# Folding camera drone for travellers

**Who and why**
- Holidaymakers and first-time pilots want aerial video from a four-rotor drone that fits a jacket pocket or day bag.
- It is sold through resellers at a low price, 60,000 a year.

**Size and mass**
- Ready to fly below 250 g, the limit of the lightest legal class.
- Folded within 175 x 115 x 70 mm.

**Flight**
- Hovers for 10 minutes (0.17 h) at 62 W from a 7.4 V battery.
- Full thrust at least 1.6 times the weight, to cope with a breeze.
- Holds position hands-off, outdoors and close to the ground.
- Dry weather only.

**Camera and video**
- The pilot can point the camera from the horizon to straight down in flight. No other payload.
- Two upright video antennas, clear of the battery in plan. Flight must be safe however the owner leaves them.

**Handling**
- Opens and folds without tools, and stays open in flight.
- Survives a landing at 8 g, and being lifted by any antenna support at 3 g.
- The battery changes without tools and charges off the aircraft from a USB-C lead (receptacle 8.94 x 3.26 mm).
- It must not switch on by a chance touch in a bag.
- Lamps show the pilot which way it points.
- The owner can replace broken landing gear and blades with small hand tools.

**Cost and maker**
- Aim: USD 45 ex works with one battery, without handset.
- The maker is a toy factory that moulds plastics and assembles by hand.
- No machining of single pieces, and no fitting or adjusting of single aircraft.

**Design reasoning**

## What 250 g allows

At the limit the aircraft weighs 2.45 N, so each rotor lifts about 0.6 N in hover and must reach 1.0 N. Hovering at 62 W for 0.17 h takes 10.5 Wh. Two lithium polymer cells of 1,700 mAh hold 7.4 x 1.7 = 12.6 Wh and weigh 68 g. Four small brushless motors take another 38 g. That leaves little more than half the mass for everything else, so most walls are 1.0 to 1.7 mm and a stabilised camera is out.

An 8 g landing puts 0.247 x 9.81 x 8 = 19 N on the ground, about 5 N at each of four supports. Lifting at 3 g puts 7 N on one antenna support.

## Four arms that pass each other

If all arms folded at one level, they would have to lie end to end, since two pods abreast on each side would make it 121 mm wide. With 44.5 and 51.5 mm to the motors and pods 19.5 mm across, the hinges would stand about 116 mm apart. The body is 128 mm long, so they would sit in the camera's bay and across the battery's way out.

I put the front pair high and the rear pair low instead. The front arms fold 114.5 degrees rearward and the rear ones 137 degrees forward, crossing underneath. Legs hang from the front pods only; two feet on the belly carry the tail.

## Rotors between roof, tail and antennas

The rear rotors' axes stand 41 mm from the corner of the tail, so a blade radius of 38 mm leaves 3 mm. A 90 mm rotor would strike it.

The front discs overlap the body. Arms 17 mm longer would clear it, but would raise the load on the hinge by 38%. A 6 mm riser under the hub lifts the blades over the roof instead; without it the tips would meet the roof. The rear blades need 2.2 mm to clear their own arms, and pass them by 1.9 mm.

I estimate 1.1 N a rotor at 28,000 rpm, and design the pieces for 1.3 N. Motors of size 1404 and 4,600 rpm/V give 2.1 mN m an ampere. Hover needs about 5 mN m and full speed 9, against 8 steady and 13 for short bursts, so full thrust is for bursts. Two shielded bearings carry each shaft.

A blade of about 0.35 g, centred 21 mm out, pulls with 0.00035 x 0.021 x 2932² = 63 N. A stamped aluminium hub ties each pair together: 63 N on its 2.4 x 1.0 mm waist is 26 MPa. The blades swing freely on shoulder screws, so they fold by hand and straighten as they spin.

## Antennas on booms

An antenna in each front leg would be lighter. But its lead would share the hinge's 4 mm bore with five wires, and a broken leg would no longer come off by one screw. I give each antenna a boom, which turns from square to the body to flat against it. In both places the antenna stands clear of the battery.

The rear blades pass below the booms wherever these stand, so no position switch is needed. Each boom rises toward its outer end. At rest the blade screws pass 5.4 mm under the boom pods, and the blade tips 4.9 mm under the booms' slope, where play counts for less.

## Hinges without locks or slack

A locking catch on each limb would add pieces and a step that an owner can forget. Each limb instead holds a sprung acetal plunger, which bears on a fixed cam. The cam's flats lean 35 degrees or more past the stops, so the spring keeps pressing the limb home.

The spring gives 8 N/mm and is compressed 3.4 mm in an open arm: 27 N. Across the slope that is 33 N at a lever of 2.2 mm, or 72 N mm. The motor's reaction while speeding up is at most 13 N mm. A boom is held with at least 113 N mm, which is 1.4 N at its antenna.

The arms turn on 7 mm journals moulded into arm and body. Bought bearings would add cost for a joint that moves twice a flight. Each boom turns on a 3 mm steel shoulder screw.

## A camera that tilts but isn't stabilised

The price and the 250 g limit rule out a multi-axis gimbal. A 6 mm stepper with a 256:1 gearbox turns the housing from 10 degrees up to 90 down. It gives 10 mN m; even 10 g hung 10 mm off the axis needs only 1. The housing turns in plain plastic pivots, and gear friction holds the angle.

Hover at 21,000 rpm shakes the body at 350 Hz, so the yoke hangs on four hollow silicone balls.

## Battery above, electronics below

The battery slides in from behind over a floor. The main board hangs below that on four grommets. Satellite receiver and compass sit in the nose, and an optical-flow sensor looks through the belly; together they are to hold position.

The cells have 1.7 mm to swell, a tenth of their thickness. A sprung latch holds the pack, and the USB-C port and balancing charger sit in its tail. All four motors at their 6.6 A limit draw about 27 A, within the 30 A of fusing and plug and the cells' 34 A for ten seconds.

The power button lies 0.3 mm below the roof, takes 4 N and must be held for two seconds, then pressed once more. With no rain to keep out, louvres and vents stay open for cooling.

Motor and lamp wires run inside each arm and leave through the hollow journal. A glued sleeve at the board's edge takes their pull.

## Pieces for a moulding shop

At 60,000 a year moulds pay. Shells, arms and booms are PC-ABS, for toughness. Arms open downward, so that two mould halves form them without slides and wires drop in. The rear arm is shaped to serve both sides, which saves a mould; the front arms are handed. The two rear feet are alike too. Blades and risers are glass-filled nylon for stiffness. Blade screws are headed from wire, so nothing is machined singly. Camera focus is fixed and the tilt homes on its stop, so neither needs adjusting; whether the rotors do without balancing is to be tested.

## Assembly and repair

Motors, lamps and plungers go into the arms, and covers close them. The lower shell takes nose, camera, main board, battery plug and front arms; the upper shell closes over the plug and the front hinges. Rear arms and booms follow. Wires are soldered from below before the belly cover goes on. Front rotors and battery come last.

A leg or a rear foot comes off by one screw and a blade by one hex-socket screw.

## Check against the brief

**Mass:** 247 g by estimate, to be weighed. Three grams is a thin margin, and the booms use part of it.

**Folded size:** met, at about 156 x 100 x 62 mm with the blades laid fore and aft, against 175 x 115 x 70. The roof stands 57 above the legs' soles; the front blade screws stand above it.

**Hover and thrust:** to be tested. The cells' energy gives 12 minutes at 62 W, so 10 leaves a reserve. Thrust should be 4 x 1.1 / 2.42 = 1.8 times the weight.

**Position holding:** to be tested.

**Camera range:** met while the nose dips by no more than 10 degrees, which is as far as the camera tilts upward. The flight software, which isn't in the model yet, must hold the dip to that while the camera films the horizon, unless the wind begins to carry the aircraft away; how much wind that takes is to be tested. Straight down is missed whenever the nose rises, since the tilt ends at 90 degrees; the lug's way in the right yoke must reach further. Video will show the body's movements.

**Antennas:** clear of the battery, met: at their nearest, folded, they stand 12 mm behind it. Safety in any position is to be tested. Hinge play and flexing may take about 1.6 mm under a boom at full thrust, and I allow 1.5 mm for moulding tolerances: 5.4 - 1.6 - 1.5 leaves 2.3 mm. With their outer ends 3 mm lower, the booms could be struck.

**Tool-free folding:** met. The hold on the open arms exceeds the motor's reaction fivefold, but a hard knock can still fold an arm. If a skidding landing proves to do so, the springs must be stiffer.

**Landing and lifting:** to be tested. At 3 g the boom's screw sees up to 7 N x 78 mm / 2.65 mm³ = 206 MPa, which hardened screw steel, yielding above 600 MPa, bears; the plastic round it is the doubt. A sideways push of about 10 N at a boom's tip may dent its stop. Ear and stop must be calculated before release, and thickened where they fail.

**Battery change and USB-C:** met, but the booms must be turned out first, since their pods block the battery's way when folded; the opening is 9.2 x 3.5 mm, for a receptacle of 8.94 x 3.26.

**Chance switching:** met for a single touch, by the sunk button, the two-second hold and the second press. A narrow object that presses with 4 N for two seconds would pass the hold alone, so the software then waits three seconds for a separate press, and switches off if none comes. An object that happens to press twice in this way could still switch it on. That stays open: the button must be sunk deeper and tried in a packed bag.

**Lamps:** fitted at four corners and in the nose; visibility to be tested. Colours that tell front from rear aren't in the model yet and must be chosen.

**Repair:** met for legs, rear feet and blades, each held by one screw. If the feet were part of the belly cover, a broken one would cost the whole cover and the loosening of eight screws. As separate pieces they take a mould and about 0.7 g of the spare mass.

**Price:** not costed. The shared rear arm, plain pivots, unstabilised camera and sensorless motor control serve it.

design.py (build123d, millimetres) builds the pieces and their assembly, and ends with product, the parts list, where each made piece names the folder of its shop programs. Its other words: bodies: what moves as one, the first standing still; joins: how the copies of a body hold; joints: a tree, each at 0 in the pose drawn; after: joints that move first; holds_by: the pair that keeps a setting, or hand, or load; stops: copies that meet at the end of a range; followers: pushed along until they touch; springs: their two ends; cables: drawn only; order: each copy with the way it comes from, and how far; show: about six seconds of the product at work; comes_out: pulls right out; limbs: a latch, tab or flap that bends as part of its piece; yearly: how many are made in a year; spec: the ratings, loads, sizes and flows of such a product; drives: what moves each axis; tools: tool points with their payload; balances: it walks, flies, swims or balances. Part 1 of 3:

FILE: design.py
"""Folding camera quadcopter. The nose points to -y, the aircraft's left is +x."""

import math
from functools import cache

from build123d import *


# ---------------------------------------------------------------- sizes

WALL, FLOOR_T, ARM_WALL, DRAFT, SLIM_DRAFT, PIN_DRAFT = 1.0, 1.2, 1.2, 1.0, 0.6, 0.7
GLUE = 0.06  # room for it in a glued seat
CORNER_R, SHUT_DRAFT = 0.65, 3.2  # inside corners between walls; the lean of edges where cavity and core shut on each other
GATE_ROOM = 0.6  # round each hinge's barrel, for the stub of its gate
BELLY_Z, KEEL_Z, FLOOR_Z, NOSE_Z, RIM_Z, SEAM_Z = 12.8, 15.8, 29.4, 35.0, 49.3, 53.0
DECK_Z = NOSE_Z + FLOOR_T
WAIST, FASCIA_Y, SHOULDER_Y, BAY_Y, TAIL_Y = 21.4, -57.0, -13.5, -15.0, 48.0
TAIL_FOOT_Y, TAIL_LEAN = 42.5, 13.0  # the leaning joint between body and battery

# Top: y, half width of the crown, height of its edge, of its middle, and of the facet at FACET_X
FACET_X = 26.0
ROOF = [(-76, 13.4, 50.8, 51.3, 48.8), (-61, 14.9, 54.1, 54.8, 50.5), (-46, 15.7, 55.7, 56.5, 50.9),
        (-31, 16.1, 56.3, 57.1, 51.2), (-16, 16.5, 56.3, 57.2, 51.7), (-1, 16.8, 56.1, 57.0, 52.2),
        (14, 16.8, 55.8, 56.7, 52.3), (29, 16.6, 55.1, 55.9, 51.8), (44, 16.0, 53.0, 53.7, 49.8)]
# Plans of the left half, by height: x, y and the corner's radius
HEAD = {NOSE_Z: [(10.5, -60.0, 2), (20.5, -58.5, 2), (22.0, -45.0, 30), (22.0, -22.0, 2), (17.0, -15.5)],
        37.8: [(12.6, -68.6, 2), (25.2, -64.0, 2), (25.8, -45.0, 30), (25.7, -21.0, 2), (19.0, -12.4)],
        39.2: [(13.0, -70.3, 2), (25.9, -65.2, 2), (26.5, -45.0, 30), (26.3, -20.7, 2), (19.6, -12.0)],
        RIM_Z: [(13.6, -72.8, 2), (26.3, -66.0, 2), (26.8, -45.0, 30), (26.6, -20.5, 2), (20.0, -11.7)]}
HULL = {KEEL_Z: [(20.9, -40.8, 1.2), (20.9, 41.8, 2), (14.8, 47.5, 2)],
        FLOOR_Z: [(WAIST, -45.8, 1.2), (WAIST, 42.0, 2), (15.0, TAIL_Y, 2)]}
CHEEK = {FLOOR_Z: (WAIST, -45.8), 33.0: (21.55, -47.1), 35.4: (21.65, -48.6)}
SIDE_SEAM = [(-80, RIM_Z), (-14.0, RIM_Z), (-12.3, SEAM_Z), (24, SEAM_Z), (33, 52.4), (36, 51.4), (38, 49.6)]
TOP_SEAM = [(11.6, -25.0), (16.5, -17.5), (22.5, -11.6)]
BROW_SEAM, SEAM_W, SEAM_DEPTH = [(12.8, -73.6), (18.6, -67.6), (24.4, -60.2), (27.4, FASCIA_Y + 0.6)], 0.4, 0.2
CAMERA_BAY_Y, CAMERA_BAY = -38.3, {15.0: 19.0, 31.5: 18.7, 34.0: 17.3, NOSE_Z: 15.0}
HOLD = [(19.8, -37.2, 1), (19.8, 41.3, 1), (14.3, 46.4, 1)]  # room for the boards
BAY_HALF = 19.7
VENT_Y, VENT_PITCH, VENT_Z, VENT_W, VENT_RAKE = -6.6, 4.1, (41.7, 46.8), 1.4, 2.3
LOUVRE_X, LOUVRE_PITCH, LOUVRE_Z, LOUVRE_W = 7.4, 2.5, (21.0, 30.0), 1.3
BELLY_VENTS, BELLY_VENT_L, BELLY_VENT_Z = (-31.0, -25.0, -19.0), 3.4, 14.6
FOOT_X, FOOT_HALF, FOOT_Z, FOOT_TOP, FOOT_SOLE = 9.5, 3.2, 3.8, (30.5, 45.5), (35.0, 43.0)  # it rests on legs and feet, 2.3 degrees nose up
FOOT_SCREW_Y, FOOT_FLANGE = 39.0, 1.4
EYE_X, EYE_Y, EYE_Z, EYE_D, EYE_SEAT, EYE_BORE, EYE_DEPTH = 21.5, -64.9, 44.3, 6.4, 5.2, 3.2, 2.3
EYE_BACK = -0.8  # the lens's back, with room for the stub of its gate before the lamp
BUTTON_Y, BUTTON_D, BUTTON_TOP, BUTTON_SEAT_Z = -1.3, 8.4, 56.7, 55.6  # the button lies under the top, safe from a chance touch
SWITCH_H, PLUNGER_D, STROKE, BUTTON_GAP = 1.9, 1.8, 0.25, 0.2  # a KMR2 switch, and the play over the button's flange
GAUGE_Y, GAUGE_PITCH, GAUGE_D, GAUGE_COUNT = 27.0, 3.0, 1.4, 5
GUIDE_HALF, LED_ROOM = 8.2, 0.9
CLIP_Y, CLIP_X, CLIP_Z, CLIP_BARB = (10.8, 16.8), 18.8, 51.6, 0.6
LATCH_HALF, LATCH_ROOT, LATCH_Y, LATCH_END, LATCH_T, LATCH_BARB, LATCH_BEND = 5.0, 26.0, 43.7, 63.0, 2.2, 0.9, 4.5
LATCH_STEP, LATCH_DROP, RIB_PITCH, RIB_H = (49.0, 53.0), 2.5, 2.2, 0.5  # its finger pad stands out behind the battery
PACK_GUIDES, PACK_HOLDER = [(18.8, BAY_Y - 0.5, -10.5), (19.25, 33.0, 35.0)], (11.5, 12.5, 30.0, 36.0)  # ribs beside and over the battery

# Screws and where they stand
SCREW, PILOT, CLEAR, BOSS, COUNTERBORE = 1.7, 1.35, 1.9, 3.8, 3.7
SMALL_SCREW, SMALL_PILOT, SMALL_CLEAR, SMALL_BOSS = 1.4, 1.1, 1.6, 2.9
HOOD_SCREWS, HOOD_PILOTS, HOOD_SCREW_Z = [(23.0, -51.5), (12.0, -20.0)], (4.6, 8.4), 45.5
BELLY_SCREWS, BELLY_SCREW_Z, BELLY_KEY_Y = [(15.5, -33.3), (15.7, 37.3)], 16.5, -12.0
EAR_SCREWS, EAR_SCREW_Z = [(19.8, 20.2), (21.3, 34.3)], 14.6  # before and behind each rear hinge
FASCIA_SCREW, BULKHEAD = (6.5, 44.0), 1.25
BOARD_SCREWS, BOARD_Z, BOARD_T, BOARD_HALF, BOARD_Y = [(13.5, -26.0), (10.0, 29.5)], 21.1, 1.2, 17.5, (-30.0, 33.5)
BOARD_TOP, BOARD_THREAD_L = BOARD_Z + BOARD_T, 4.0
GROMMET_D, GROMMET_NECK, GROMMET_BORE, GROMMET_LIP, GROMMET_GRIP = 5.0, 3.6, 2.3, 1.0, 2.9
DRIVER_HOLE = 3.8  # in belly cover and main board, under the upper shell's rear screws
SWITCH_SCREWS, SWITCH_Z, SWITCH_HALF, SWITCH_Y, THIN_BOARD = (7.0, 14.0), 52.35, 9.0, (-6.5, 30.0), 0.8
GNSS_AT, GNSS_SCREW_X, GNSS_Z = -43.0, 11.3, 47.0
VIDEO_AT, VIDEO_SCREW, VIDEO_Z = -10.0, 11.0, 16.5
FLOW_AT, FLOW_SCREW, FLOW_Z, FLOW_LENS = 17.0, 6.5, 17.5, 5.5
# Each arm's wires are gripped by a sleeve that is glued to the main board's edge, so that no pull reaches their solder
RELIEF_X, RELIEF_BORE, RELIEF_WALL, RELIEF_L = 11.0, (2.4, 1.6), 0.2, 3.0
PLUG_SCREW, PLUG_HATCH, WIRE_HATCH = (4.0, -27.2), (-8.0, 8.0, -25.1, -16.4), (-11.0, 11.0, -36.5, -30.6)

# Hinges: axis, top of the barrel, direction as drawn, fold, distance to the motor
FRONT_HINGE, FRONT_TOP, FRONT_OPEN, FRONT_FOLD, FRONT_REACH = (22.0, -22.0), 48.6, -46.0, 114.5, 44.5
REAR_HINGE, REAR_TOP, REAR_OPEN, REAR_FOLD, REAR_REACH = (24.5, 27.0), 24.0, 61.0, -137.0, 51.5
FRONT_HEEL, REAR_HEEL, FRONT_WIRE_WAY = 38.0, 16.1, 215.0
BARREL_D, JOURNAL_D, JOURNAL_H, WIRE_BORE, WIRE_WAY, PLAY, LEAD_IN = 9.6, 7.0, 1.6, 4.0, 3.2, 0.2, 0.4
ARM_HALF = 3.6
EAR = [(19.0, 18.2), (22.8, 19.4, 1), (29.8, 23.3, 3), (29.8, 30.7, 3), (24.8, 36.2, 1), (19.0, 37.2)]
BOOM_HINGE, BOOM_DRAWN, BOOM_IN, BOOM_OUT = (25.0, -8.0), 75.0, 15.0, -75.0
BOOM_HALF, BOOM_BARREL, BOOM_HEEL, BOOM_NECK, BOOM_EAR_R, BOOM_EAR_T = 3.4, 6.8, FLOOR_Z + PLAY, (33.1, 37.6), 10.4, 1.6  # hinge
BOOM_PIN, BOOM_PIN_L, BOOM_THREAD, BOOM_THREAD_L, BOOM_HEAD, BOOM_HEAD_Z = 3.0, 14.0, 2.0, 4.0, 4.5, 36.5
AERIAL_R, AERIAL_SLOT, AERIAL_Y = 4.3, 1.7, -3.5  # the antenna's lead drops through the ear and enters by a notch in the keel

# Detents: a sprung plunger in each limb bears on a fixed cam, whose flats slope past the stops and so throw the limb home
TIP_R, STEM_L, STEM_H, COLLAR_L, COLLAR_W, COLLAR_HALF = 1.5, 5.5, 2.8, 2.0, 3.9, 1.85
OVERRUN, TIP_BEVEL = 0.75, 0.2  # on a stop the collar stands clear of its wall; the tip's bevel meets the cam's as the limb goes on
SPRING_D, SPRING_WIRE, SPRING_COILS, SPRING_FIT, SPRING_FREE = 3.7, 0.7, 11, 12.0, 15.4  # 8 N/mm: 180 N mm to unseat an arm, 260 a boom
CAM_SLOPE, ARM_CAM, BOOM_CAM = 35.0, (3.45, 1.6, 1.2), (8.0, 5.45, 1.8)  # radius, distance of the flats, radius of their corners
BOOM_CAM_SPAN, BOOM_CAM_TOP, NECK_ROOM = 95.0, 32.9, 0.9
BOOM_GATE_FLAT = 2.9  # on the back of the boom's barrel
BOOM_STOP_T, SKIRT_DRAFT = 3.0, 3.0  # a boom's stop bears on its solid neck, and the skirt under that stands back
FRONT_SPRING_Z, REAR_SPRING_Z, BOOM_SPRING_Z = 41.05, 18.3, 32.65

# Limbs: distance from the hinge, the two sides, bottom, top, bevel. The last rows flow into the pod
FLARE_ROWS = 4
FRONT_ARM = [(0, -4.7, ARM_HALF, FRONT_HEEL, FRONT_TOP, 1.0), (13, -7.6, ARM_HALF, FRONT_HEEL, FRONT_TOP, 1.0),
             (17, -6.8, ARM_HALF, FRONT_HEEL, FRONT_TOP, 1.0), (27.5, -4.5, ARM_HALF, FRONT_HEEL, FRONT_TOP, 1.0),
             (30.5, -3.9, ARM_HALF, 37.3, FRONT_TOP, 1.0), (33.5, -4.3, 4.2, 36.5, 46.0, 1.0),
             (36.5, -5.7, 5.7, 35.8, 44.0, 0.8), (39.5, -7.7, 7.7, 35.45, 42.9, 0.5)]
REAR_ARM = [(0, -ARM_HALF, ARM_HALF, REAR_HEEL, REAR_TOP, 1.0), (5.6, -ARM_HALF, ARM_HALF, REAR_HEEL, REAR_TOP, 1.0),
            (8.5, -ARM_HALF, ARM_HALF, 14.0, REAR_TOP, 1.0), (22, -ARM_HALF, ARM_HALF, 12.0, REAR_TOP, 1.0),
            (33, -ARM_HALF, ARM_HALF, 10.3, 23.5, 1.0), (38.5, -3.9, 3.9, 9.2, 19.0, 1.0),
            (42.5, -5.4, 5.4, 8.0, 16.0, 0.8), (46.5, -7.6, 7.6, 6.9, 14.4, 0.5)]
BOOM = [(0, -BOOM_HALF, BOOM_HALF, BOOM_HEEL, BOOM_NECK[1], 0.4), (12.3, -BOOM_HALF, BOOM_HALF, BOOM_HEEL, BOOM_NECK[1], 0.4),
        (16.8, -BOOM_HALF, BOOM_HALF, BOOM_HEEL, 43.1, 1.8), (29, -BOOM_HALF, BOOM_HALF, BOOM_HEEL, 43.8, 1.8),
        (53, -BOOM_HALF, BOOM_HALF, 35.3, 47.6, 1.8), (60.5, -BOOM_HALF, BOOM_HALF, 35.3, 47.8, 1.8),
        (66.5, -3.8, 3.8, 35.3, 45.3, 1.8), (72, -5.2, 5.2, 35.3, 42.9, 1.6), (77, -7.3, 7.3, 35.3, 41.2, 1.2)]  # high enough for the rear blades to pass
COVER_T, RIB_T, WIRE_GAP = 1.1, 1.2, 2.2
# Covers under the limbs: distance from the hinge and height of the underside; then the screws
FRONT_COVER, FRONT_COVER_SCREWS = [(3.9, FRONT_HEEL), (23.2, FRONT_HEEL), (26, 39.2), (30, 39.2), (36, 35.3)], (28.3,)
REAR_COVER, REAR_COVER_SCREWS = [(3.9, REAR_HEEL), (5.5, REAR_HEEL), (7.0, 15.25), (23.2, 15.25), (27, 12.8), (30, 12.8),
                                 (32.5, 11.6), (35.5, 11.6), (43, 6.7)], (28.5, 34.0)
BOOM_COVER, BOOM_COVER_SCREWS = [(8.6, BOOM_HEEL), (28.9, BOOM_HEEL), (31.5, 31.3), (35, 31.3), (54, 36.5), (61, 36.5), (71.5, 35.2)], (33.0, 57.0)
POD_D, POD_H, POD_SEAT, SEAT_D = 19.5, 8.4, 5.8, 16.6
FRONT_POD_Z, REAR_POD_Z, FRONT_LUG = 35.3, 6.7, -31.0
LUG_R, LUG_HALF, LUG_H, LENS_HALF, LAMP_R, LAMP_W, LAMP_H = 11.3, 4.2, 6.4, 2.5, 7.3, 6.2, 3.4
BOOM_POD, BOOM_POD_D, BOOM_POD_Z, PEG_AT, PEG_D, PEG_TOP = 81.0, 18.0, (35.2, 41.8), 78.0, 7.6, 51.3
BOOM_POD_BEVEL = 1.5
LEG_TOP, LEG_FOOT, LEG_HALF, LEG_SCREW_R, LEG_FLANGE = (6.2, 10.8), (1.8, 6.2), 3.9, 3.4, 2.4

BELL_D, BELL_Z, MOTOR_H, MOTOR_BASE_D, MOTOR_SCREW, MOTOR_CIRCLE = 17.6, 2.9, 11.4, 16.0, 1.6, 10.0
STATOR_D, STATOR_Z, SLOTS, POLES, SPOKES = 14.0, (3.9, 7.9), 9, 12, 6
SHAFT_D, BEARING_D, BEARING_H, BEARING_Z = 2.0, 5.0, 2.5, (0.3, 5.7)
PIVOT_R, HUB_T, ROOT_T, ROOT_D, SHOULDER_D, SHOULDER_L = 6.0, 1.0, 1.6, 5.2, 2.4, 1.8
RISERS, RISER_D = (6.0, 2.2), 4.2  # lift the front blades over the roof and the rear ones over their arms
# Blade: distance from the pivot, chord, pitch angle, thickness. Every section's middle lies in the plane of the root, so that spinning bends nothing
BLADE = [(0, 4.2, 0, 1.3), (3, 4.4, 2, 1.3), (7, 6.0, 9, 1.25), (12, 9.4, 17, 1.15), (17, 10.6, 18, 1.05),
         (22, 10.0, 15, 1.0), (27, 8.2, 13, 0.95), (32, 4.2, 11, 0.9)]
FRONT_BLADES, REAR_BLADES = 172.0, 135.0  # the way that the folded blades point

# Camera and yoke
TILT_Y, TILT_Z, CAMERA_HALF, CAMERA_HIGH, CAMERA_FACET, CAMERA_FACE, CAMERA_BACK = -60.0, 19.5, 10.5, 9.2, 2.8, -67.9, -53.3
WINDOW_HALF, WINDOW_HIGH, WINDOW_R, RIM_W, WINDOW_T, LENS_D = 8.7, 7.2, 3.8, 1.0, 1.0, 5.4
RIM_GATE, WINDOW_GATE, GATE_POCKET = 8.2, 6.9, 1.6  # pin gates on the backs of rim and window, over a pocket in their seat
CAMERA_WALL, MODULE_HALF, MODULE_L, TILT_RANGE = 1.15, 3.25, 4.0, [-10, 90]
DRUM_D, DRUM_X, HUB_D, HUB_END = 15.0, (13.7, 17.7, 19.5), 12.2, 16.5
HUB_BORE, HOME_LUG_W, HOME_LUG_L = 9.6, 1.6, 1.3
STEPPER_D, STEPPER_X, SLEEVE_D, SLEEVE_X = 6.0, (-2.6, 18.4), 8.2, 10.0  # a 6 mm stepper with its four planetary stages
OUTPUT_X, OUTPUT_D, OUTPUT_FLATS = (-5.6, -3.4), 2.5, 1.6
YOKE_Z, YOKE_X, YOKE_Y = (16.3, 23.6), (16.3, 19.3), (-46.6, -42.0)
MOUNT_Y, MOUNT_D, MOUNT_Z, POST_Y, POST_D = -49.0, 19.0, (30.7, 34.2), -45.2, 9.0
# The dampers are hollow balls, which stand in a well of the deck; the leads' plugs pass a slot between them
DAMPER_X, DAMPER_Y, DAMPER_D, DAMPER_WALL, DAMPER_NECK, DAMPER_FOOT, DAMPER_TAIL = 4.2, (-52.0, -45.4), 5.8, 0.55, 2.2, 4.0, 6.0
WELL_Z, WELL_ROOM, LEAD_SLOT = 38.6, 0.7, (3.8, 9.0)
YOKE_SCREW, YOKE_FLANGE, CAMERA_SCREWS, CAMERA_SCREW_Y = (-46.6, 27.3), 1.2, [(6.3, 5.7), (-6.3, -5.7)], -56.0

PACK_HALF, PACK_Z, PACK_R, PACK_FRONT, PACK_BEVEL, PACK_DRAFT = 19.1, (29.5, 51.3), 3.2, -14.8, 1.2, 0.5
CELL, CELL_Y, PAD_T = (34.0, 53.0, 8.6), -10.0, 0.8  # the case leaves the two a tenth of their thickness to swell
PACK_BOARD_Y, PACK_BOARD = -10.8, (32.0, 17.0)
BLADE_X, BLADE_Z, BLADE_L, SNOUT_Y = (-4.5, -1.5, 1.5, 4.5), (43.5, 46.5), 6.2, -19.0  # the blades enter their contacts by 5
PLUG_HALF, PLUG_Y, PLUG_Z, PLUG_FLANGE = 6.5, (-24.6, -19.2), (42.0, 48.0), 1.4
GRIP_X, GRIP_Y, GRIP_WALL, PACK_END, END_WALL = 11.0, 44.9, 2.3, 55.6, 1.1  # two ribbed flats to pull it by
CHARGER, CHARGER_Y, CHARGER_Z, USB_PORT, CHARGE_LAMP_X = (18.8, 10.2), 49.3, 38.6, (9.2, 3.5), 6.6  # the port clears a USB-C receptacle, 8.94 x 3.26
# Its tail: distance behind the joint, half width, bottom, top, corner facet
TAIL = [(1.0, 21.2, 30.4, 54.9, 2.6), (1.8, 21.15, 30.4, 54.75, 2.7), (3.6, 20.4, 30.5, 53.7, 3.0), (6.5, 17.6, 31.4, 51.6, 3.4),
        (11.0, 13.6, 33.6, 48.2, 3.2), (17.0, 10.0, 36.2, 44.8, 2.2)]

# ---------------------------------------------------------------- features

ADD, CUT, KEEP = Mode.ADD, Mode.SUBTRACT, Mode.INTERSECT
HERE = Location()
ON_END = (Align.CENTER, Align.CENTER, Align.MIN)


def slope(degrees):
    return math.tan(math.radians(degrees))


def polar(r, degrees):
    return r * math.cos(math.radians(degrees)), r * math.sin(math.radians(degrees))


def tangents_meet(a, to_a, b, to_b):
    """Where two lines cross, each given by the angle of its normal and its distance from the origin."""
    (ax, ay), (bx, by) = polar(1, a), polar(1, b)
    return (to_a * by - to_b * ay) / (ax * by - ay * bx), (to_b * ax - to_a * bx) / (ax * by - ay * bx)


def spot(u, v, w, axis="z"):
    """A point of a sketch that lies across that axis, w along it."""
    return {"x": Vector(w, u, v), "y": Vector(u, w, v), "z": Vector(u, v, w)}[axis]


def both(half):
    """A symmetric outline from its left half."""
    return [*half, *[(-x, *rest) for x, *rest in reversed(half)]]


def oblong(u0, u1, v0, v1, r=0):
    return [(u0, v0, r), (u1, v0, r), (u1, v1, r), (u0, v1, r)]


def corners(points):
    return zip(points[-1:] + points[:-1], points, points[1:] + points[:1])


def grown(points, by):
    """The outline moved outward on every side."""
    hand = math.copysign(1, sum(b[0] * c[1] - c[0] * b[1] for _, b, c in corners(points)))
    moved = []
    for a, b, c in corners(points):
        m, n = (Vector(q[1] - p[1], p[0] - q[0]).normalized() * hand for p, q in ((a, b), (b, c)))
        shift = (m + n) * (by / (1 + m.dot(n)))
        radius = max(b[2] + by * math.copysign(1, m.cross(n).Z * hand), 0.2) if b[2:] and b[2] else 0
        moved.append((b[0] + shift.X, b[1] + shift.Y, radius))
    return moved


def sketch(points, w=0.0, axis="z"):
    """A closed outline of lines, with an arc at each corner that has a radius."""
    turns = []
    for a, b, c in corners(points):
        p, radius = spot(*b[:2], w, axis), b[2] if b[2:] else 0
        m, n = ((spot(*q[:2], w, axis) - p).normalized() for q in (a, c))
        half = math.radians(m.get_angle(n)) / 2
        turns.append([p + m * (radius / math.tan(half)), p + (m + n).normalized() * (radius / math.sin(half) - radius),
                      p + n * (radius / math.tan(half))] if radius else [p])
    edges = []
    for _, turn, following in corners(turns):
        edges += [Edge.make_three_point_arc(*turn)] if turn[1:] else []
        edges.append(Edge.make_line(turn[-1], following[0]))
    return Wire(edges)


def feature(solid, mode=ADD, at=HERE, twin=False):
    """Adds or cuts a solid at one place or several; twin repeats it on the right side."""
    placed = [solid.moved(place) for place in (at if isinstance(at, list) else [at])]
    add(placed + [s.mirror(Plane.YZ) for s in placed if twin], mode=mode)


def blend(levels, mode=ADD, axis="z", ruled=True, **where):
    """A loft through outlines, given by their place along the axis."""
    feature(Solid.make_loft([sketch(points, w, axis) for w, points in levels.items()], ruled=ruled), mode, **where)


def pad(points, start, end, draft=0.0, mode=ADD, axis="z", **where):
    """An outline extruded from start to end, narrowing by its draft."""
    if draft:
        blend({start: points, end: grown(points, -abs(end - start) * slope(draft))}, mode, axis, **where)
    else:
        feature(Solid.extrude(Face(sketch(points, start, axis)), spot(0, 0, end - start, axis)), mode, **where)


def boss(centre, d, start, end, draft=0.0, mode=ADD, axis="z", **where):
    """A round boss, pin or hole from start to end, narrowing by its draft."""
    plane, length = Plane(spot(*centre, start, axis), z_dir=spot(0, 0, end - start, axis)), abs(end - start)
    feature(Solid.make_cone(d / 2, d / 2 - length * slope(draft), length, plane) if draft
            else Solid.make_cylinder(d / 2, length, plane), mode, **where)


def hole(centre, d, start, end, draft=0.0, **where):
    boss(centre, d, start, end, draft, CUT, **where)


def pilot(centre, d, start, end, mode=CUT, **where):
    """The cored hole for a thread-forming screw, d across at half its depth."""
    boss(centre, d + abs(end - start) * slope(PIN_DRAFT), start, end, PIN_DRAFT, mode, **where)


def turned(profile, mode=ADD, **where):
    """A profile of (radius, z) revolved about z."""
    feature(Solid.revolve(Face(sketch(profile, 0, "y")), 360, Axis.Z), mode, **where)


def pocket(points, start, end, draft, mode=CUT, **where):
    """A drafted pocket from start to its floor at end, with that corner rounded."""
    with BuildPart() as tool:
        pad(points, start, end, draft)
        fillet(tool.edges().group_by(Axis.Z)[-1 if end > start else 0], CORNER_R)
    feature(tool.part, mode, **where)


def feet(part):
    """The edges round the foot of what stands on a face."""
    return [edge for face in part.faces() for foot in face.inner_wires() for edge in foot.edges()]


def rooted(points, root, end, draft, mode=ADD, **where):
    """A drafted pad on the floor at root, with a fillet round its foot."""
    with BuildPart() as tool:
        pad(grown(points, CORNER_R + 0.1), root, root - math.copysign(0.3, end - root))
        pad(points, root, end, draft)
        fillet(feet(tool), CORNER_R)
    feature(tool.part, mode, **where)


def post(centre, d, root, end, draft, mode=ADD, **where):
    """A round boss on the floor at root, with a fillet round its foot."""
    r, sunk = d / 2, root - math.copysign(0.3, end - root)
    turned([(0, sunk), (r + CORNER_R + 0.1, sunk), (r + CORNER_R + 0.1, root), (r, root, CORNER_R), (r - abs(end - root) * slope(draft), end), (0, end)],
           mode, at=Pos(*centre), **where)


def frame(origin, angle, z=0.0, side=1):
    """A place in plan with x turned to that angle; side -1 is its mirror image on the right."""
    return Location((side * origin[0], origin[1], z), (0, 0, angle if side > 0 else 180 - angle))


def plan(place, u, v):
    p = (place * Pos(u, v)).position
    return p.X, p.Y


def between(rows, s):
    """The row at s, in a straight line between its neighbours."""
    a, b = next(((a, b) for a, b in zip(rows, rows[1:]) if s <= b[0]), rows[-2:])
    return tuple(p + (q - p) * (s - a[0]) / (b[0] - a[0]) for p, q in zip(a, b))


def tail_y(z):
    return TAIL_FOOT_Y - (z - FLOOR_Z) * slope(TAIL_LEAN)


def behind_tail(by):
    """Side outline of all that lies further back than the tail joint and by."""
    return [(tail_y(FLOOR_Z) + by, FLOOR_Z), (70, FLOOR_Z), (70, 62), (tail_y(62) + by, 62)]


# ---------------------------------------------------------------- body

ABOVE_SEAM = [*SIDE_SEAM, (60, SIDE_SEAM[-1][1]), (60, 70), (-80, 70)]
UNDER_SEAM = [*SIDE_SEAM, (60, SIDE_SEAM[-1][1]), (60, 40), (-80, 40)]
HOOD_PLAN = both([*HEAD[RIM_Z][:-1], (WAIST - 0.15, SHOULDER_Y, 2), (WAIST - 0.15, TAIL_Y)])
VENTS = [[(y - VENT_RAKE - VENT_W / 2, VENT_Z[0], 0.4), (y - VENT_RAKE + VENT_W / 2, VENT_Z[0], 0.4),
          (y + VENT_W / 2, VENT_Z[1], 0.4), (y - VENT_W / 2, VENT_Z[1], 0.4)] for y in (VENT_Y + k * VENT_PITCH for k in range(4))]
LOUVRES = [oblong(x - LOUVRE_W / 2, x + LOUVRE_W / 2, *LOUVRE_Z) for x in (LOUVRE_X + k * LOUVRE_PITCH for k in range(4))]
GAUGE_X = [(k - (GAUGE_COUNT - 1) / 2) * GAUGE_PITCH for k in range(GAUGE_COUNT)]
CLIP_SPLAY = {z: (CLIP_Z - z) * slope(SHUT_DRAFT) for z in (FLOOR_Z - 2, CLIP_Z)}
CLIP_WINDOW = {z: oblong(CLIP_X - 1.2 - out, CLIP_X + CLIP_BARB + 0.1 + out / 5, CLIP_Y[0] - 0.25 - out, CLIP_Y[1] + 0.25 + out) for z, out in CLIP_SPLAY.items()}
HATCHES = [oblong(*PLUG_HATCH, 1.5), oblong(*WIRE_HATCH, 1.5)]
WELL = grown(oblong(-DAMPER_X, DAMPER_X, *DAMPER_Y, 0.1), DAMPER_D / 2 + WELL_ROOM)
BOOM_FLANK = BOOM_HALF - (BOOM_NECK[0] - BOOM_HEEL) * slope(DRAFT)
AERIAL_ARC = [polar(AERIAL_R - AERIAL_SLOT / 2, -7), polar(AERIAL_R + AERIAL_SLOT / 2, -7),
              (*tangents_meet(-7, AERIAL_R + AERIAL_SLOT / 2, 97, AERIAL_R + AERIAL_SLOT / 2), AERIAL_R + AERIAL_SLOT / 2 - 0.1),
              polar(AERIAL_R + AERIAL_SLOT / 2, 97), polar(AERIAL_R - AERIAL_SLOT / 2, 97),
              (*tangents_meet(-7, AERIAL_R - AERIAL_SLOT / 2, 97, AERIAL_R - AERIAL_SLOT / 2), AERIAL_R - AERIAL_SLOT / 2 - 0.1)]
BULKHEAD_NOTCHES = [(oblong(x - w / 2, x + w / 2, FASCIA_Y - 1, FASCIA_Y + 2), FASCIA_SCREW[1] - CLEAR / 2)
                    for x, w in ((FASCIA_SCREW[0], CLEAR), (17.5, 2.4))]  # for the fascia's screws and the eye lamps' wires
FASCIA_SIDE = [(FASCIA_Y + (RIM_Z - 30) * slope(SLIM_DRAFT), 30), (FASCIA_Y, RIM_Z - 0.02), (-75, RIM_Z - 0.25), (-75, 30)]
BELLY_RIM = both(HULL[KEEL_Z])
BELLY_SOLE = both([(x - 2, y + dy, r) for (x, y, r), dy in zip(HULL[KEEL_Z], (0.3, -1.0, -1.2))])
BELLY_FLOOR = both([(x - 2.5, y + dy, r - 0.5) for (x, y, r), dy in zip(HULL[KEEL_Z], (1.3, -1.3, -1.7))])


@cache
def roof(drop=0.0):
    """All that lies under the crowned top and its two facets."""
    sections = []
    for y, crown, edge, middle, facet in ROOF:
        fall = (edge - facet) / (FACET_X - crown)
        arc_end = middle - (middle - edge) * ((crown - 1) / crown) ** 2
        half = [(crown - 1, arc_end), (crown, edge), (crown + 1, edge - fall), (30, edge - fall * (30 - crown)), (30, 40)]
        a, b = ([Vector(side * x, y, z - drop) for x, z in half] for side in (1, -1))
        sections.append(Wire([Edge.make_three_point_arc(b[0], (0, y, middle - drop), a[0]), Edge.make_bezier(*a[:3]),
                              *[Edge.make_line(p, q) for p, q in zip(a[2:] + b[:2:-1], a[3:] + b[:1:-1])],
                              Edge.make_bezier(*b[2::-1])]))
    return Solid.make_loft(sections)


@cache
def head(wall=0.0, thicker=0.0):
    """The wide front of the body under its rim; with a wall, the room inside it. Its sides may be thicker."""
    lift = dict(zip(HEAD, (wall, wall * 0.8, wall * 0.4, wall)))
    with BuildPart() as shape:
        blend({z + lift[z]: grown(both(half), -thicker - wall * (0.5 if z == NOSE_Z else 1)) for z, half in HEAD.items()})
    return shape.part


def swing(hinge, first, last, first_face, last_face):
    """Plan of what an arm's root sweeps over, from the face on one stop to the face on the other."""
    a, b, middle = frame(hinge, first), frame(hinge, last), frame(hinge, (first + last) / 2)
    return [hinge, *[plan(a, *p) for p in first_face], plan(middle, 30, 0), *[plan(b, *p) for p in reversed(last_face)]]


FRONT_SWING = swing(FRONT_HINGE, FRONT_OPEN, FRONT_OPEN + FRONT_FOLD, [FRONT_ARM[0][:2], (16, between(FRONT_ARM[:2], 16)[1])],
                    [(0, ARM_HALF), (20, ARM_HALF)])
REAR_SWING = swing(REAR_HINGE, REAR_OPEN, REAR_OPEN + REAR_FOLD, [(0, ARM_HALF), (16, ARM_HALF)], [(0, -ARM_HALF), (16, -ARM_HALF)])


def cam_outline(radius, flat, corner, span):
    """A crest about x, and to each side a flat that leans past that end of the span."""
    normal = abs(span) / 2 + CAM_SLOPE
    crest = normal - math.degrees(math.acos((flat - corner) / (radius - corner)))
    half = [(*tangents_meet(crest, radius, normal, flat), corner), (*polar(radius, normal + math.degrees(math.acos(flat / radius))), 0.5)]
    return [(*tangents_meet(-crest, radius, crest, radius), radius - 0.1), *half, *[(x, -y, r) for x, y, r in reversed(half)]]


def seated(cam):
    """How far from the axis a plunger's tip stands when its limb is on a stop."""
    return (cam[1] + TIP_R) / math.cos(math.radians(CAM_SLOPE)) - TIP_R


def hinge_boss(hinge, base, heel, spring_z, opened, fold):
    """The collar under an arm's heel, its lower journal."""
    cam, top = cam_outline(*ARM_CAM, fold), spring_z + COLLAR_HALF
    boss(hinge, BARREL_D - 0.4, base, heel - PLAY / 2, DRAFT, twin=True)
    boss(hinge, JOURNAL_D, heel - PLAY, top - STEM_H - 0.15, SLIM_DRAFT, twin=True)
    blend({top - STEM_H - 0.15: cam, top - 0.2: cam, top - 0.2 + LEAD_IN: grown(cam, -LEAD_IN)}, at=frame(hinge, opened + fold / 2), twin=True)


def groove(line):
    """The plan of a seam along a line."""
    ways = [(Vector(*b) - Vector(*a)).normalized() for a, b in zip(line, line[1:])]
    shifts = [(m + n).cross(Vector(0, 0, SEAM_W / 2 / (1 + m.dot(n)))) for m, n in zip(ways[:1] + ways, ways + ways[-1:])]
    left, right = ([(x + side * shift.X, y + side * shift.Y) for (x, y), shift in zip(line, shifts)] for side in (1, -1))
    return left + right[::-1]


def make_upper_shell():
    with BuildPart() as room:
        pad(grown(HOOD_PLAN, -WALL), RIM_Z - 1, 59, DRAFT)
        add(roof(WALL * 1.1), mode=KEEP)
    with BuildPart() as fittings:
        for at in HOOD_SCREWS:
            boss(at, BOSS, HOOD_SCREW_Z + WALL, 58, -SLIM_DRAFT, twin=True)
        for y in SWITCH_SCREWS:
            boss((0, y), SMALL_BOSS + 0.3, SWITCH_Z + THIN_BOARD, 58, -DRAFT)
        boss((0, BUTTON_Y), BUTTON_D + 3, BUTTON_SEAT_Z, 58, -DRAFT)
        boss(FRONT_HINGE, BARREL_D, FRONT_TOP + PLAY / 2, 58, -SLIM_DRAFT, twin=True)
        pad(oblong(0, FRONT_HINGE[0] - HOOD_SCREWS[1][0] - 3, -0.5, 0.5), FRONT_TOP + 0.3, 58, -SLIM_DRAFT,
            at=frame(HOOD_SCREWS[1], -10), twin=True)  # carries the hinge's load to the screw
        pad(oblong(*PACK_HOLDER), PACK_Z[1], 58, -SLIM_DRAFT, twin=True)
        pad(oblong(CLIP_X - 1.05, WAIST - 0.7, CLIP_Y[0] + 0.5, CLIP_Y[1] - 0.5), SEAM_Z, 58, -DRAFT, twin=True)
        add(roof(WALL / 2), mode=KEEP)
        pad(grown(HOOD_PLAN, -0.2), HOOD_SCREW_Z, 59, mode=KEEP)
    with BuildPart() as socket:
        boss(FRONT_HINGE, JOURNAL_D + PLAY, FRONT_TOP, 58, SLIM_DRAFT, twin=True)
        pad(oblong(0, 6, -WIRE_WAY / 2, WIRE_WAY / 2), FRONT_TOP, 58, DRAFT, at=frame(FRONT_HINGE, FRONT_WIRE_WAY), twin=True)  # wire way
        add(roof(WALL * 1.15), mode=KEEP)
    with BuildPart() as seam:
        pad(groove([(-x, y) for x, y in reversed(TOP_SEAM)] + TOP_SEAM), 50, 59)
        pad(groove(BROW_SEAM), RIM_Z, 59, twin=True)
        add(roof(SEAM_DEPTH), mode=CUT)
    with BuildPart() as shell:
        pad(HOOD_PLAN, RIM_Z, 59, DRAFT)
        add(roof(), mode=KEEP)
        add(room.part, mode=CUT)
        pad(UNDER_SEAM, -30, 30, mode=CUT, axis="x")
        pad(behind_tail(0), -30, 30, mode=CUT, axis="x")
        add(fittings.part)
        add(socket.part, mode=CUT)
        add(seam.part, mode=CUT)
        pad([(CLIP_X - 1.05, SEAM_Z), (CLIP_X - 1.0, CLIP_Z - 1.1), (CLIP_X - 0.05, CLIP_Z - 1.1), (CLIP_X + CLIP_BARB, CLIP_Z - 0.4),
             (CLIP_X + CLIP_BARB, CLIP_Z - 0.1), (CLIP_X - 0.05, CLIP_Z - 0.1), (CLIP_X - 0.05, SEAM_Z)],
            CLIP_Y[0] + 0.5, CLIP_Y[1] - 0.5, axis="y", twin=True)
        pad([(CLIP_Y[1] - 2.2, CLIP_Z - 1.2), (CLIP_Y[1], CLIP_Z - 1.2), (CLIP_Y[1], CLIP_Z + 0.1)], CLIP_X - 1.5, CLIP_X + 1,
            mode=CUT, axis="x", twin=True)  # a ramp toward the battery
        for at, depth in zip(HOOD_SCREWS, HOOD_PILOTS):
            pilot(at, PILOT, HOOD_SCREW_Z + WALL, HOOD_SCREW_Z + WALL + depth, twin=True)
        for y in SWITCH_SCREWS:
            pilot((0, y), SMALL_PILOT, SWITCH_Z + THIN_BOARD, SWITCH_Z + 3.8)
        hole((0, BUTTON_Y), BUTTON_D + 0.3, SWITCH_Z, 58)
        pad(oblong(-GUIDE_HALF - 0.1, GUIDE_HALF + 0.1, GAUGE_Y - 1.3, GAUGE_Y + 1.3), SWITCH_Z, SWITCH_Z + THIN_BOARD + LED_ROOM + 1.05, mode=CUT)
        hole((0, GAUGE_Y), GAUGE_D + PLAY, SWITCH_Z, 58, at=[Pos(x, 0) for x in GAUGE_X])
    return shell.part

def make_lower_shell():
    with BuildPart() as hinge_wall:
        rooted(grown(FRONT_SWING, WALL + 0.4), DECK_Z, FRONT_TOP, SLIM_DRAFT, twin=True)
        post(FRONT_HINGE, BARREL_D + 2 * (GATE_ROOM + FLOOR_T), DECK_Z, FRONT_TOP, SLIM_DRAFT, twin=True)
        pad(oblong(0, FRONT_HINGE[0] - HOOD_SCREWS[1][0] - 5, -1.3, 1.3), DECK_Z - 0.3, HOOD_SCREW_Z, SLIM_DRAFT,
            at=frame(HOOD_SCREWS[1], -10), twin=True)  # ties it to the screw tower
    with BuildPart() as boom_cam:
        cam = cam_outline(*BOOM_CAM, BOOM_CAM_SPAN)
        pad(grown(cam, CORNER_R + 0.1), FLOOR_Z, FLOOR_Z - 0.3, at=Rot(0, 0, BOOM_CAM_SPAN / 2))
        blend({FLOOR_Z: grown(cam, 0.03), BOOM_CAM_TOP - LEAD_IN: cam, BOOM_CAM_TOP: grown(cam, -LEAD_IN)}, at=Rot(0, 0, BOOM_CAM_SPAN / 2))
        fillet(feet(boom_cam), CORNER_R)
        pad(oblong(-4.2, 10, -4.5, 10), FLOOR_Z - 1, BOOM_CAM_TOP, mode=KEEP)
    with BuildPart() as camera_bay:
        blend({z: oblong(-x, x, -55, CAMERA_BAY_Y - (z - KEEL_Z) * slope(SLIM_DRAFT)) for z, x in CAMERA_BAY.items()})
        fillet(camera_bay.edges().group_by(Axis.Z)[-1].sort_by(Axis.Y)[-1], CORNER_R)
    with BuildPart() as room:
        add(head(WALL, 0.2))
        pocket(oblong(-30, 30, FASCIA_Y + BULKHEAD - (60 - NOSE_Z) * slope(SLIM_DRAFT), 0), 60, DECK_Z, SLIM_DRAFT, KEEP)
        add(hinge_wall.part, mode=CUT)
        rooted(grown(WELL, FLOOR_T), DECK_Z, WELL_Z + FLOOR_T, DRAFT, CUT)
        pocket(grown(oblong(-BAY_HALF, BAY_HALF, BAY_Y, 60), (60 - FLOOR_Z) * slope(SLIM_DRAFT)), 60, FLOOR_Z, SLIM_DRAFT, ADD)
        pad(oblong(-14, 14, -22, BAY_Y + 1), DECK_Z, 60, -SLIM_DRAFT)
        for at in HOOD_SCREWS:
            hole(at, COUNTERBORE + 2.2, DECK_Z - 0.5, HOOD_SCREW_Z + WALL, SLIM_DRAFT, twin=True)
    with BuildPart() as shell:
        # Skin
        blend({z: both(half) for z, half in HULL.items()})
        blend({z: both([(x, y, 1.2), (WAIST, FRONT_HINGE[1] + 1)]) for z, (x, y) in CHEEK.items()})
        pad(oblong(-WAIST, WAIST, FRONT_HINGE[1], TAIL_FOOT_Y + 1), FLOOR_Z, SEAM_Z + 1, SLIM_DRAFT)
        add(head())
        pad(ABOVE_SEAM, -30, 30, mode=CUT, axis="x")
        pad(behind_tail(0), -30, 30, mode=CUT, axis="x")
        pad(oblong(-30, 30, -80, FASCIA_Y), RIM_Z, NOSE_Z - 1, -SLIM_DRAFT, CUT)
        pad(EAR, FLOOR_Z, KEEL_Z, DRAFT, twin=True)
        # Rooms above and under the deck and the battery floor, and the camera's bay
        add(room.part, mode=CUT)
        pocket(both(HOLD), KEEL_Z - 1, FLOOR_Z - FLOOR_T, SLIM_DRAFT)
        pocket(both([HOLD[0], (HOLD[0][0], BAY_Y - FLOOR_T, 1)]), KEEL_Z - 1, NOSE_Z, SLIM_DRAFT)
        add(camera_bay.part, mode=CUT)
        for hatch in HATCHES:
            pad(hatch, NOSE_Z - 1, DECK_Z + 1, SLIM_DRAFT, CUT)
        for vent in VENTS:
            pad(vent, BAY_HALF - 0.5, WAIST + 1, mode=CUT, axis="x", twin=True)
        for louvre in LOUVRES:
            pad(louvre, CAMERA_BAY_Y - 1, HOLD[0][1] + 1, mode=CUT, axis="y", twin=True)
        # Front hinges
        pad(FRONT_SWING, FRONT_HEEL - 0.3, SEAM_Z + 1, -SLIM_DRAFT, CUT, twin=True)
        hole(FRONT_HINGE, BARREL_D + 2 * GATE_ROOM, FRONT_HEEL - 0.3, SEAM_Z + 1, -SLIM_DRAFT, twin=True)
        boss(FRONT_HINGE, BARREL_D + 0.8, FRONT_HEEL - 0.3, FRONT_HEEL - 1.5, DRAFT, twin=True)  # the ear under the arm, and a shelf before it
        pad(oblong(0, 3.5, -14.4, 0), FRONT_HEEL - 0.3, FRONT_HEEL - 1.5, DRAFT, at=Pos(*FRONT_HINGE), twin=True)
        hinge_boss(FRONT_HINGE, FRONT_HEEL - 0.5, FRONT_HEEL, FRONT_SPRING_Z, FRONT_OPEN, FRONT_FOLD)
        # Rear hinges: the upper ear with its socket and wire way
        pad(REAR_SWING, KEEL_Z - 1, REAR_TOP + 0.3, SLIM_DRAFT, CUT, at=Pos(-0.02, 0), twin=True)
        hole(REAR_HINGE, BARREL_D + 2 * GATE_ROOM, KEEL_Z - 1, REAR_TOP + 0.3, SLIM_DRAFT, twin=True)
        pad(oblong(-6, 0, -3.8, 3.8), KEEL_Z - 1, REAR_TOP + 0.3, SLIM_DRAFT, CUT, at=frame(REAR_HINGE, 0), twin=True)  # no feather edge
        boss(REAR_HINGE, BARREL_D - 0.4, REAR_TOP + 0.5, REAR_TOP + PLAY / 2, DRAFT, twin=True)
        hole(REAR_HINGE, JOURNAL_D + PLAY, REAR_TOP, FLOOR_Z - FLOOR_T, SLIM_DRAFT, twin=True)
        pad(oblong(-6, 0, -WIRE_WAY / 2, WIRE_WAY / 2), KEEL_Z - 1, FLOOR_Z - FLOOR_T, SLIM_DRAFT, CUT, at=frame(REAR_HINGE, 0), twin=True)
        for at in EAR_SCREWS:
            boss(at, BOSS - 0.2, KEEL_Z, FLOOR_Z - WALL, -SLIM_DRAFT, twin=True)
            pilot(at, PILOT, KEEL_Z, KEEL_Z + 8, twin=True)
        # Boom ears with their stop, cam and pin seat, and the antenna's way in
        boom, shoulder = frame(BOOM_HINGE, 0), BOOM_HEAD_Z - BOOM_PIN_L
        face, sole = BOOM_FLANK - (BOOM_NECK[0] - FLOOR_Z) * slope(SLIM_DRAFT), shoulder - BOOM_THREAD_L - 1.5
        stop = [(-4.2, -5.3), (0, -5.3), (3, -face - BOOM_STOP_T), (BOOM_EAR_R, -face - BOOM_STOP_T, 1)]
        pad([*stop, (BOOM_EAR_R, BOOM_EAR_R, BOOM_EAR_R - 0.4), (-4.2, BOOM_EAR_R)], FLOOR_Z, FLOOR_Z - BOOM_EAR_T, DRAFT, at=boom, twin=True)
        boss(BOOM_HINGE, 5.8, FLOOR_Z - 1, sole, DRAFT, twin=True)
        pad(oblong(-4.6, -1.5, -1.2, 1.2), FLOOR_Z - 1, sole, DRAFT, at=boom, twin=True)
        pad([*stop, (BOOM_EAR_R, -face), (-4.2, -face)], FLOOR_Z, NOSE_Z - 0.5, SLIM_DRAFT, at=boom, twin=True)
        feature(boom_cam.part, at=boom, twin=True)
        hole(BOOM_HINGE, BOOM_BARREL + 0.3, FLOOR_Z, NOSE_Z, -SLIM_DRAFT, twin=True)
        pad(AERIAL_ARC, FLOOR_Z - BOOM_EAR_T - 0.2, BOOM_CAM_TOP + 0.1, -SLIM_DRAFT, CUT, at=boom, twin=True)
        hole(BOOM_HINGE, BOOM_PIN + 0.05, shoulder, FLOOR_Z, twin=True)
        hole(BOOM_HINGE, BOOM_PIN + 0.8, FLOOR_Z, FLOOR_Z - LEAD_IN, 45, twin=True)
        pilot(BOOM_HINGE, 0.8 * BOOM_THREAD, shoulder, shoulder - BOOM_THREAD_L - 0.5, twin=True)
        pad(oblong(HOLD[0][0] - 1, WAIST + 1, AERIAL_Y - 0.7, AERIAL_Y + 0.7), KEEL_Z - 1, KEEL_Z + 1.5, DRAFT, CUT, twin=True)
        # Ledges for the upper shell's clips, each over a window
        blend({z: oblong(CLIP_X + 0.2, WAIST - 0.8, CLIP_Y[0] - 0.1 - out, CLIP_Y[1] + 0.1 + out) for z, out in CLIP_SPLAY.items()}, twin=True)
        pad([(CLIP_X, CLIP_Z), (WAIST - 0.8, CLIP_Z), (WAIST - 0.8, SEAM_Z - 0.2), (CLIP_X + CLIP_BARB + 0.1, SEAM_Z - 0.2), (CLIP_X, CLIP_Z + 0.4)],
            *CLIP_Y, axis="y", twin=True)
        blend(CLIP_WINDOW, CUT, twin=True)
        # The battery's runners and guides, each with a ramp, and its latch on a thicker root
        pad([(BAY_Y - 0.5, FLOOR_Z - 0.5), (BAY_Y + 12, FLOOR_Z - 0.5), (BAY_Y + 6, PACK_Z[0] + 0.35), (BAY_Y - 0.5, PACK_Z[0] + 0.35)],
            *PACK_HOLDER[:2], axis="x", twin=True)
        for x, front, back in PACK_GUIDES:
            pad([(x, front), (WAIST - 0.8, front), (WAIST - 0.8, back + 3), (x, back)], FLOOR_Z - 0.5, DECK_Z, SLIM_DRAFT, twin=True)
        pad(oblong(-12, 12, LATCH_ROOT - 5, BOARD_SCREWS[1][1], 1), FLOOR_Z - 0.5, FLOOR_Z - LATCH_T, DRAFT)
        pad(oblong(LATCH_HALF - 1.5, LATCH_HALF - 0.1, 0, LATCH_ROOT - 0.5), FLOOR_Z - 0.5, FLOOR_Z - 3.2, DRAFT, twin=True)
        pad(oblong(-LATCH_HALF - 1.2, LATCH_HALF + 1.2, LATCH_ROOT, 60), KEEL_Z - 1, FLOOR_Z + 1, SLIM_DRAFT, CUT)
        tab = [(LATCH_STEP[0], FLOOR_Z), (LATCH_STEP[1], FLOOR_Z - LATCH_DROP), (LATCH_END, FLOOR_Z - LATCH_DROP)]
        pad([(LATCH_ROOT - 1, FLOOR_Z - LATCH_T), *[(y - 0.4 * (y < LATCH_END), z - LATCH_T) for y, z in tab], *tab[::-1], (LATCH_Y + 2.4, FLOOR_Z),
             (LATCH_Y + 0.5, FLOOR_Z + LATCH_BARB), (LATCH_Y, FLOOR_Z + LATCH_BARB), (LATCH_Y, FLOOR_Z), (LATCH_ROOT - 1, FLOOR_Z)],
            -LATCH_HALF, LATCH_HALF, axis="x")
        pad(oblong(0.8 - LATCH_HALF, LATCH_HALF - 0.8, -0.6, 0.6), FLOOR_Z - LATCH_DROP, FLOOR_Z - LATCH_DROP + RIB_H, 15,
            at=[Pos(0, LATCH_END - 1 - k * RIB_PITCH) for k in range(3)])
        # The battery plug's seat, walled to the screw towers
        x, y = PLUG_HATCH[1] + 0.4, PLUG_SCREW[1]
        pad(oblong(x, x + BULKHEAD, y - BULKHEAD / 2, HOOD_SCREWS[1][1]), DECK_Z - 0.3, PLUG_Z[0] - 0.3, SLIM_DRAFT, twin=True)
        pad(oblong(-x - 0.5, x + 0.5, y - BULKHEAD / 2, y + BULKHEAD / 2), DECK_Z - 0.3, PLUG_Z[0] - 0.3, SLIM_DRAFT)
        boss(PLUG_SCREW, BOSS - 0.2, PLUG_Z[0], DECK_Z - 0.3, -SLIM_DRAFT, twin=True)
        pilot(PLUG_SCREW, PILOT, PLUG_Z[0], DECK_Z, twin=True)
        # The dampers' well
        pocket(WELL, NOSE_Z - 0.1, WELL_Z, DRAFT)
        for y in DAMPER_Y:
            hole((DAMPER_X, y), DAMPER_NECK, WELL_Z, WELL_Z + FLOOR_T, twin=True)
            hole((DAMPER_X, y), DAMPER_NECK + 0.6, WELL_Z, WELL_Z + 0.3, 45, twin=True)
        pad(oblong(-LEAD_SLOT[0] / 2, LEAD_SLOT[0] / 2, -LEAD_SLOT[1] / 2, LEAD_SLOT[1] / 2, 0.8), WELL_Z, WELL_Z + FLOOR_T, mode=CUT, at=Pos(0, sum(DAMPER_Y) / 2))
        # Bosses and holes
        for at in HOOD_SCREWS:
            hole(at, COUNTERBORE + 0.2, NOSE_Z - 3, HOOD_SCREW_Z, SLIM_DRAFT, twin=True)
            hole(at, CLEAR, HOOD_SCREW_Z, HOOD_SCREW_Z + 2, twin=True)
        for places, d, end in ((BOARD_SCREWS, GROMMET_D - 0.6, BOARD_TOP + GROMMET_LIP), (BELLY_SCREWS, BOSS, BELLY_SCREW_Z + WALL)):
            for at in places:
                boss(at, d, end, (NOSE_Z if at[1] < BAY_Y else FLOOR_Z - FLOOR_T) + 0.3, -SLIM_DRAFT, twin=True)
                pilot(at, PILOT, end, end + 5, twin=True)
        for at, d in ((BOARD_SCREWS[0], 2.4), (BELLY_SCREWS[0], 2.0)):
            hole(at, d, DECK_Z + 0.1, FLOOR_Z, DRAFT, twin=True)  # cores the long bosses
        boss((GNSS_SCREW_X, GNSS_AT), SMALL_BOSS + 0.3, GNSS_Z, DECK_Z - 0.3, -SLIM_DRAFT, twin=True)
        pilot((GNSS_SCREW_X, GNSS_AT), SMALL_PILOT, GNSS_Z, GNSS_Z - 4, twin=True)
        for notch, bottom in BULKHEAD_NOTCHES:
            pad(notch, bottom, RIM_Z + 1, -SHUT_DRAFT, CUT, twin=True)
    return shell.part


def scoop(wall=0.0):
    """The hollow round an eye, by place along y."""
    return {EYE_Y + wall * 1.2: grown(oblong(EYE_X - 3.5, EYE_X + 3.5, EYE_Z - 3.6, EYE_Z + 3.6, 2.2), wall),
            EYE_Y - 8.5: grown(oblong(EYE_X - 7.2, EYE_X + 4.2, EYE_Z - 4.9, EYE_Z + 4.1, 0.8), wall)}


@cache
def fascia_room():
    """The hollow behind the nose, whose sides close in toward the front."""
    half = between([(y, x) for x, y, _ in HEAD[RIM_Z][1:3]], FASCIA_Y + 1)[1] - WALL
    with BuildPart() as room:
        add(head(WALL))
        pad(oblong(-half, half, FLOOR_Z, 60), FASCIA_Y + 1, -75, SHUT_DRAFT, KEEP, "y")
        blend(scoop(WALL), CUT, "y", twin=True)
        boss(FASCIA_SCREW, BOSS, FASCIA_Y + 1, -75, -SLIM_DRAFT, CUT, "y", twin=True)
    return room.part


def make_nose_fascia():
    with BuildPart() as fascia:
        add(head())
        add(fascia_room(), mode=CUT)
        pad(FASCIA_SIDE, -30, 30, mode=KEEP, axis="x")
        blend(scoop(), CUT, "y", twin=True)
        hole((EYE_X, EYE_Z), EYE_SEAT, EYE_Y - 1, EYE_Y + 2, axis="y", twin=True)
        pilot(FASCIA_SCREW, PILOT, FASCIA_Y + 1, FASCIA_Y - 7, axis="y", twin=True)
    return fascia.part


def foot(wall=0.0):
    """A rear foot about x = 0; with a wall, the hollow in it, open above."""
    return {BELLY_Z: grown(oblong(-FOOT_HALF, FOOT_HALF, *FOOT_TOP, 1.2), -wall),
            FOOT_Z + wall: grown(oblong(0.4 - FOOT_HALF, FOOT_HALF - 0.4, *FOOT_SOLE, 1.2), -wall)}


def make_rear_foot():
    at = (0, FOOT_SCREW_Y)
    with BuildPart() as rear_foot:
        blend(foot())
        blend(foot(WALL), CUT)
        boss(at, COUNTERBORE + 1.8, FOOT_Z + 0.5, BELLY_Z, SLIM_DRAFT)
        hole(at, COUNTERBORE, FOOT_Z - 1, BELLY_Z - FOOT_FLANGE, SLIM_DRAFT)
        hole(at, CLEAR, FOOT_Z, BELLY_Z + 1)
    return rear_foot.part


def belly_vent(y):
    return oblong(18.5, WAIST, y - BELLY_VENT_L / 2, y + BELLY_VENT_L / 2, 0.4)


def make_belly_cover():
    rim, sole = BELLY_RIM, BELLY_SOLE
    with BuildPart() as cover:
        blend({KEEL_Z: rim, KEEL_Z - 1.1: grown(rim, -0.05), BELLY_Z: sole})
        # The rear hinges' lower ears end a little above the line of the belly
        pad([(-6, -6), (-3, -6), (5, -4.6, 4.2), (5, 4.6, 4.2), (-3, 6), (-6, 6)], KEEL_Z, KEEL_Z - 1.8, 5, at=frame(REAR_HINGE, 0), twin=True)
        blend({KEEL_Z + 0.1: grown(rim, -WALL), KEEL_Z - 0.7: grown(rim, -WALL - 0.05), BELLY_Z + WALL: BELLY_FLOOR}, CUT)
        # Each rear foot's screw boss, and a key that enters its hollow and keeps it from turning
        boss((FOOT_X, FOOT_SCREW_Y), BOSS, BELLY_Z + 0.5, BELLY_Z + 5.1, DRAFT, twin=True)
        pilot((FOOT_X, FOOT_SCREW_Y), PILOT, BELLY_Z, BELLY_Z + 4.1, twin=True)
        key = FOOT_HALF - WALL - 0.15
        pad(oblong(FOOT_X - key, FOOT_X + key, FOOT_TOP[0] + 2.5, FOOT_TOP[0] + 5), BELLY_Z + 0.3, BELLY_Z - 1.2, DRAFT, twin=True)
        # A beam behind each ear from screw to screw, and ribs that centre the cover in the shell
        pad([(17.4, BELLY_Z + 0.5), (19.2, BELLY_Z + 0.7), (20.4, KEEL_Z - 1), (20.4, KEEL_Z), (17.5, KEEL_Z)],
            EAR_SCREWS[0][1], BELLY_SCREWS[1][1], axis="y", twin=True)
        for at in EAR_SCREWS:
            pad(oblong(-3, 2.55, -2.9, 2.55, 2.4), KEEL_Z, BELLY_Z + 0.7, DRAFT, at=Pos(*at), twin=True)
            hole(at, COUNTERBORE - 0.2, BELLY_Z - 1, EAR_SCREW_Z, SLIM_DRAFT, twin=True)
            hole(at, CLEAR, BELLY_Z, KEEL_Z + 1, twin=True)
        pad([(18.2, BELLY_Z + 0.6), (19.0, BELLY_Z + 0.8), (20.3, KEEL_Z - 1), (20.3, KEEL_Z), (HOLD[0][0] - 0.12, KEEL_Z),
             (HOLD[0][0] - 0.14, KEEL_Z + 0.6), (19.2, KEEL_Z + 1.1), (18.3, KEEL_Z + 1.1)], BELLY_KEY_Y - 0.5, BELLY_KEY_Y + 0.5, axis="y", twin=True)
        hole(HOOD_SCREWS[1], DRIVER_HOLE, BELLY_Z - 1, KEEL_Z, twin=True)
        hinge_boss(REAR_HINGE, KEEL_Z - 0.2, REAR_HEEL, REAR_SPRING_Z, REAR_OPEN, REAR_FOLD)
        for y in BELLY_VENTS:
            pad(belly_vent(y), BELLY_Z - 1, BELLY_VENT_Z, DRAFT, CUT, twin=True)
        pad(oblong(-LATCH_HALF - 0.9, LATCH_HALF + 0.9, TAIL_Y - 1.8, TAIL_Y - 0.6), KEEL_Z - 0.3, FLOOR_Z - 4, SLIM_DRAFT)  # closes the tail, stops the latch
        pad(oblong(-LATCH_HALF - 0.9, LATCH_HALF + 0.9, TAIL_Y - 1.8, TAIL_Y - 1.4), KEEL_Z - 0.3, BELLY_Z + WALL - 0.1, -DRAFT)
        for at in BELLY_SCREWS:
            boss(at, COUNTERBORE + 2, BELLY_Z + 0.6, BELLY_SCREW_Z + WALL, DRAFT, twin=True)
            hole(at, COUNTERBORE, BELLY_Z - 1, BELLY_SCREW_Z, SLIM_DRAFT, twin=True)
            hole(at, CLEAR, BELLY_Z, BELLY_SCREW_Z + 2, twin=True)
        for at, z in [((0, VIDEO_AT + s * VIDEO_SCREW), VIDEO_Z) for s in (1, -1)] + [((s * FLOW_SCREW, FLOW_AT), FLOW_Z) for s in (1, -1)]:
            boss(at, SMALL_BOSS + 0.3, z, BELLY_Z + 0.5, -DRAFT)
            pilot(at, SMALL_PILOT, z, max(z - 3.2, BELLY_Z + 0.7))
        hole((0, FLOW_AT), FLOW_LENS + 0.4, BELLY_Z - 1, KEEL_Z)
    return cover.part


def make_eye_bezel():
    with BuildPart() as bezel:
        seat = EYE_SEAT / 2 - GLUE
        turned([(EYE_BORE / 2, -EYE_DEPTH), (seat - 0.3, -EYE_DEPTH), (seat, -EYE_DEPTH + 0.3), (seat, 0), (EYE_D / 2, 0),
                (EYE_D / 2, 0.6), (EYE_D / 2 - 0.3, 0.9), (EYE_BORE / 2 + 0.7, 0.9), (EYE_BORE / 2, 0.3)])
    return bezel.part


def make_eye_lens():
    with BuildPart() as lens:
        r = EYE_BORE / 2 - GLUE
        turned([(0, EYE_BACK), (r - 0.3, EYE_BACK), (r, EYE_BACK + 0.3), (r, 0.9, 1.2), (0, 0.9)])
    return lens.part


def make_power_button():
    with BuildPart() as button:
        r, flange, switch = BUTTON_D / 2, BUTTON_SEAT_Z - BUTTON_GAP - BUTTON_TOP, SWITCH_Z + THIN_BOARD + SWITCH_H - BUTTON_TOP
        turned([(0, switch), (r - 1.3, switch), (r - 1.1, flange - 1), (r + 1, flange - 1), (r + 1, flange), (r, flange), (r, 0, 0.3), (0, 0)])
    return button.part
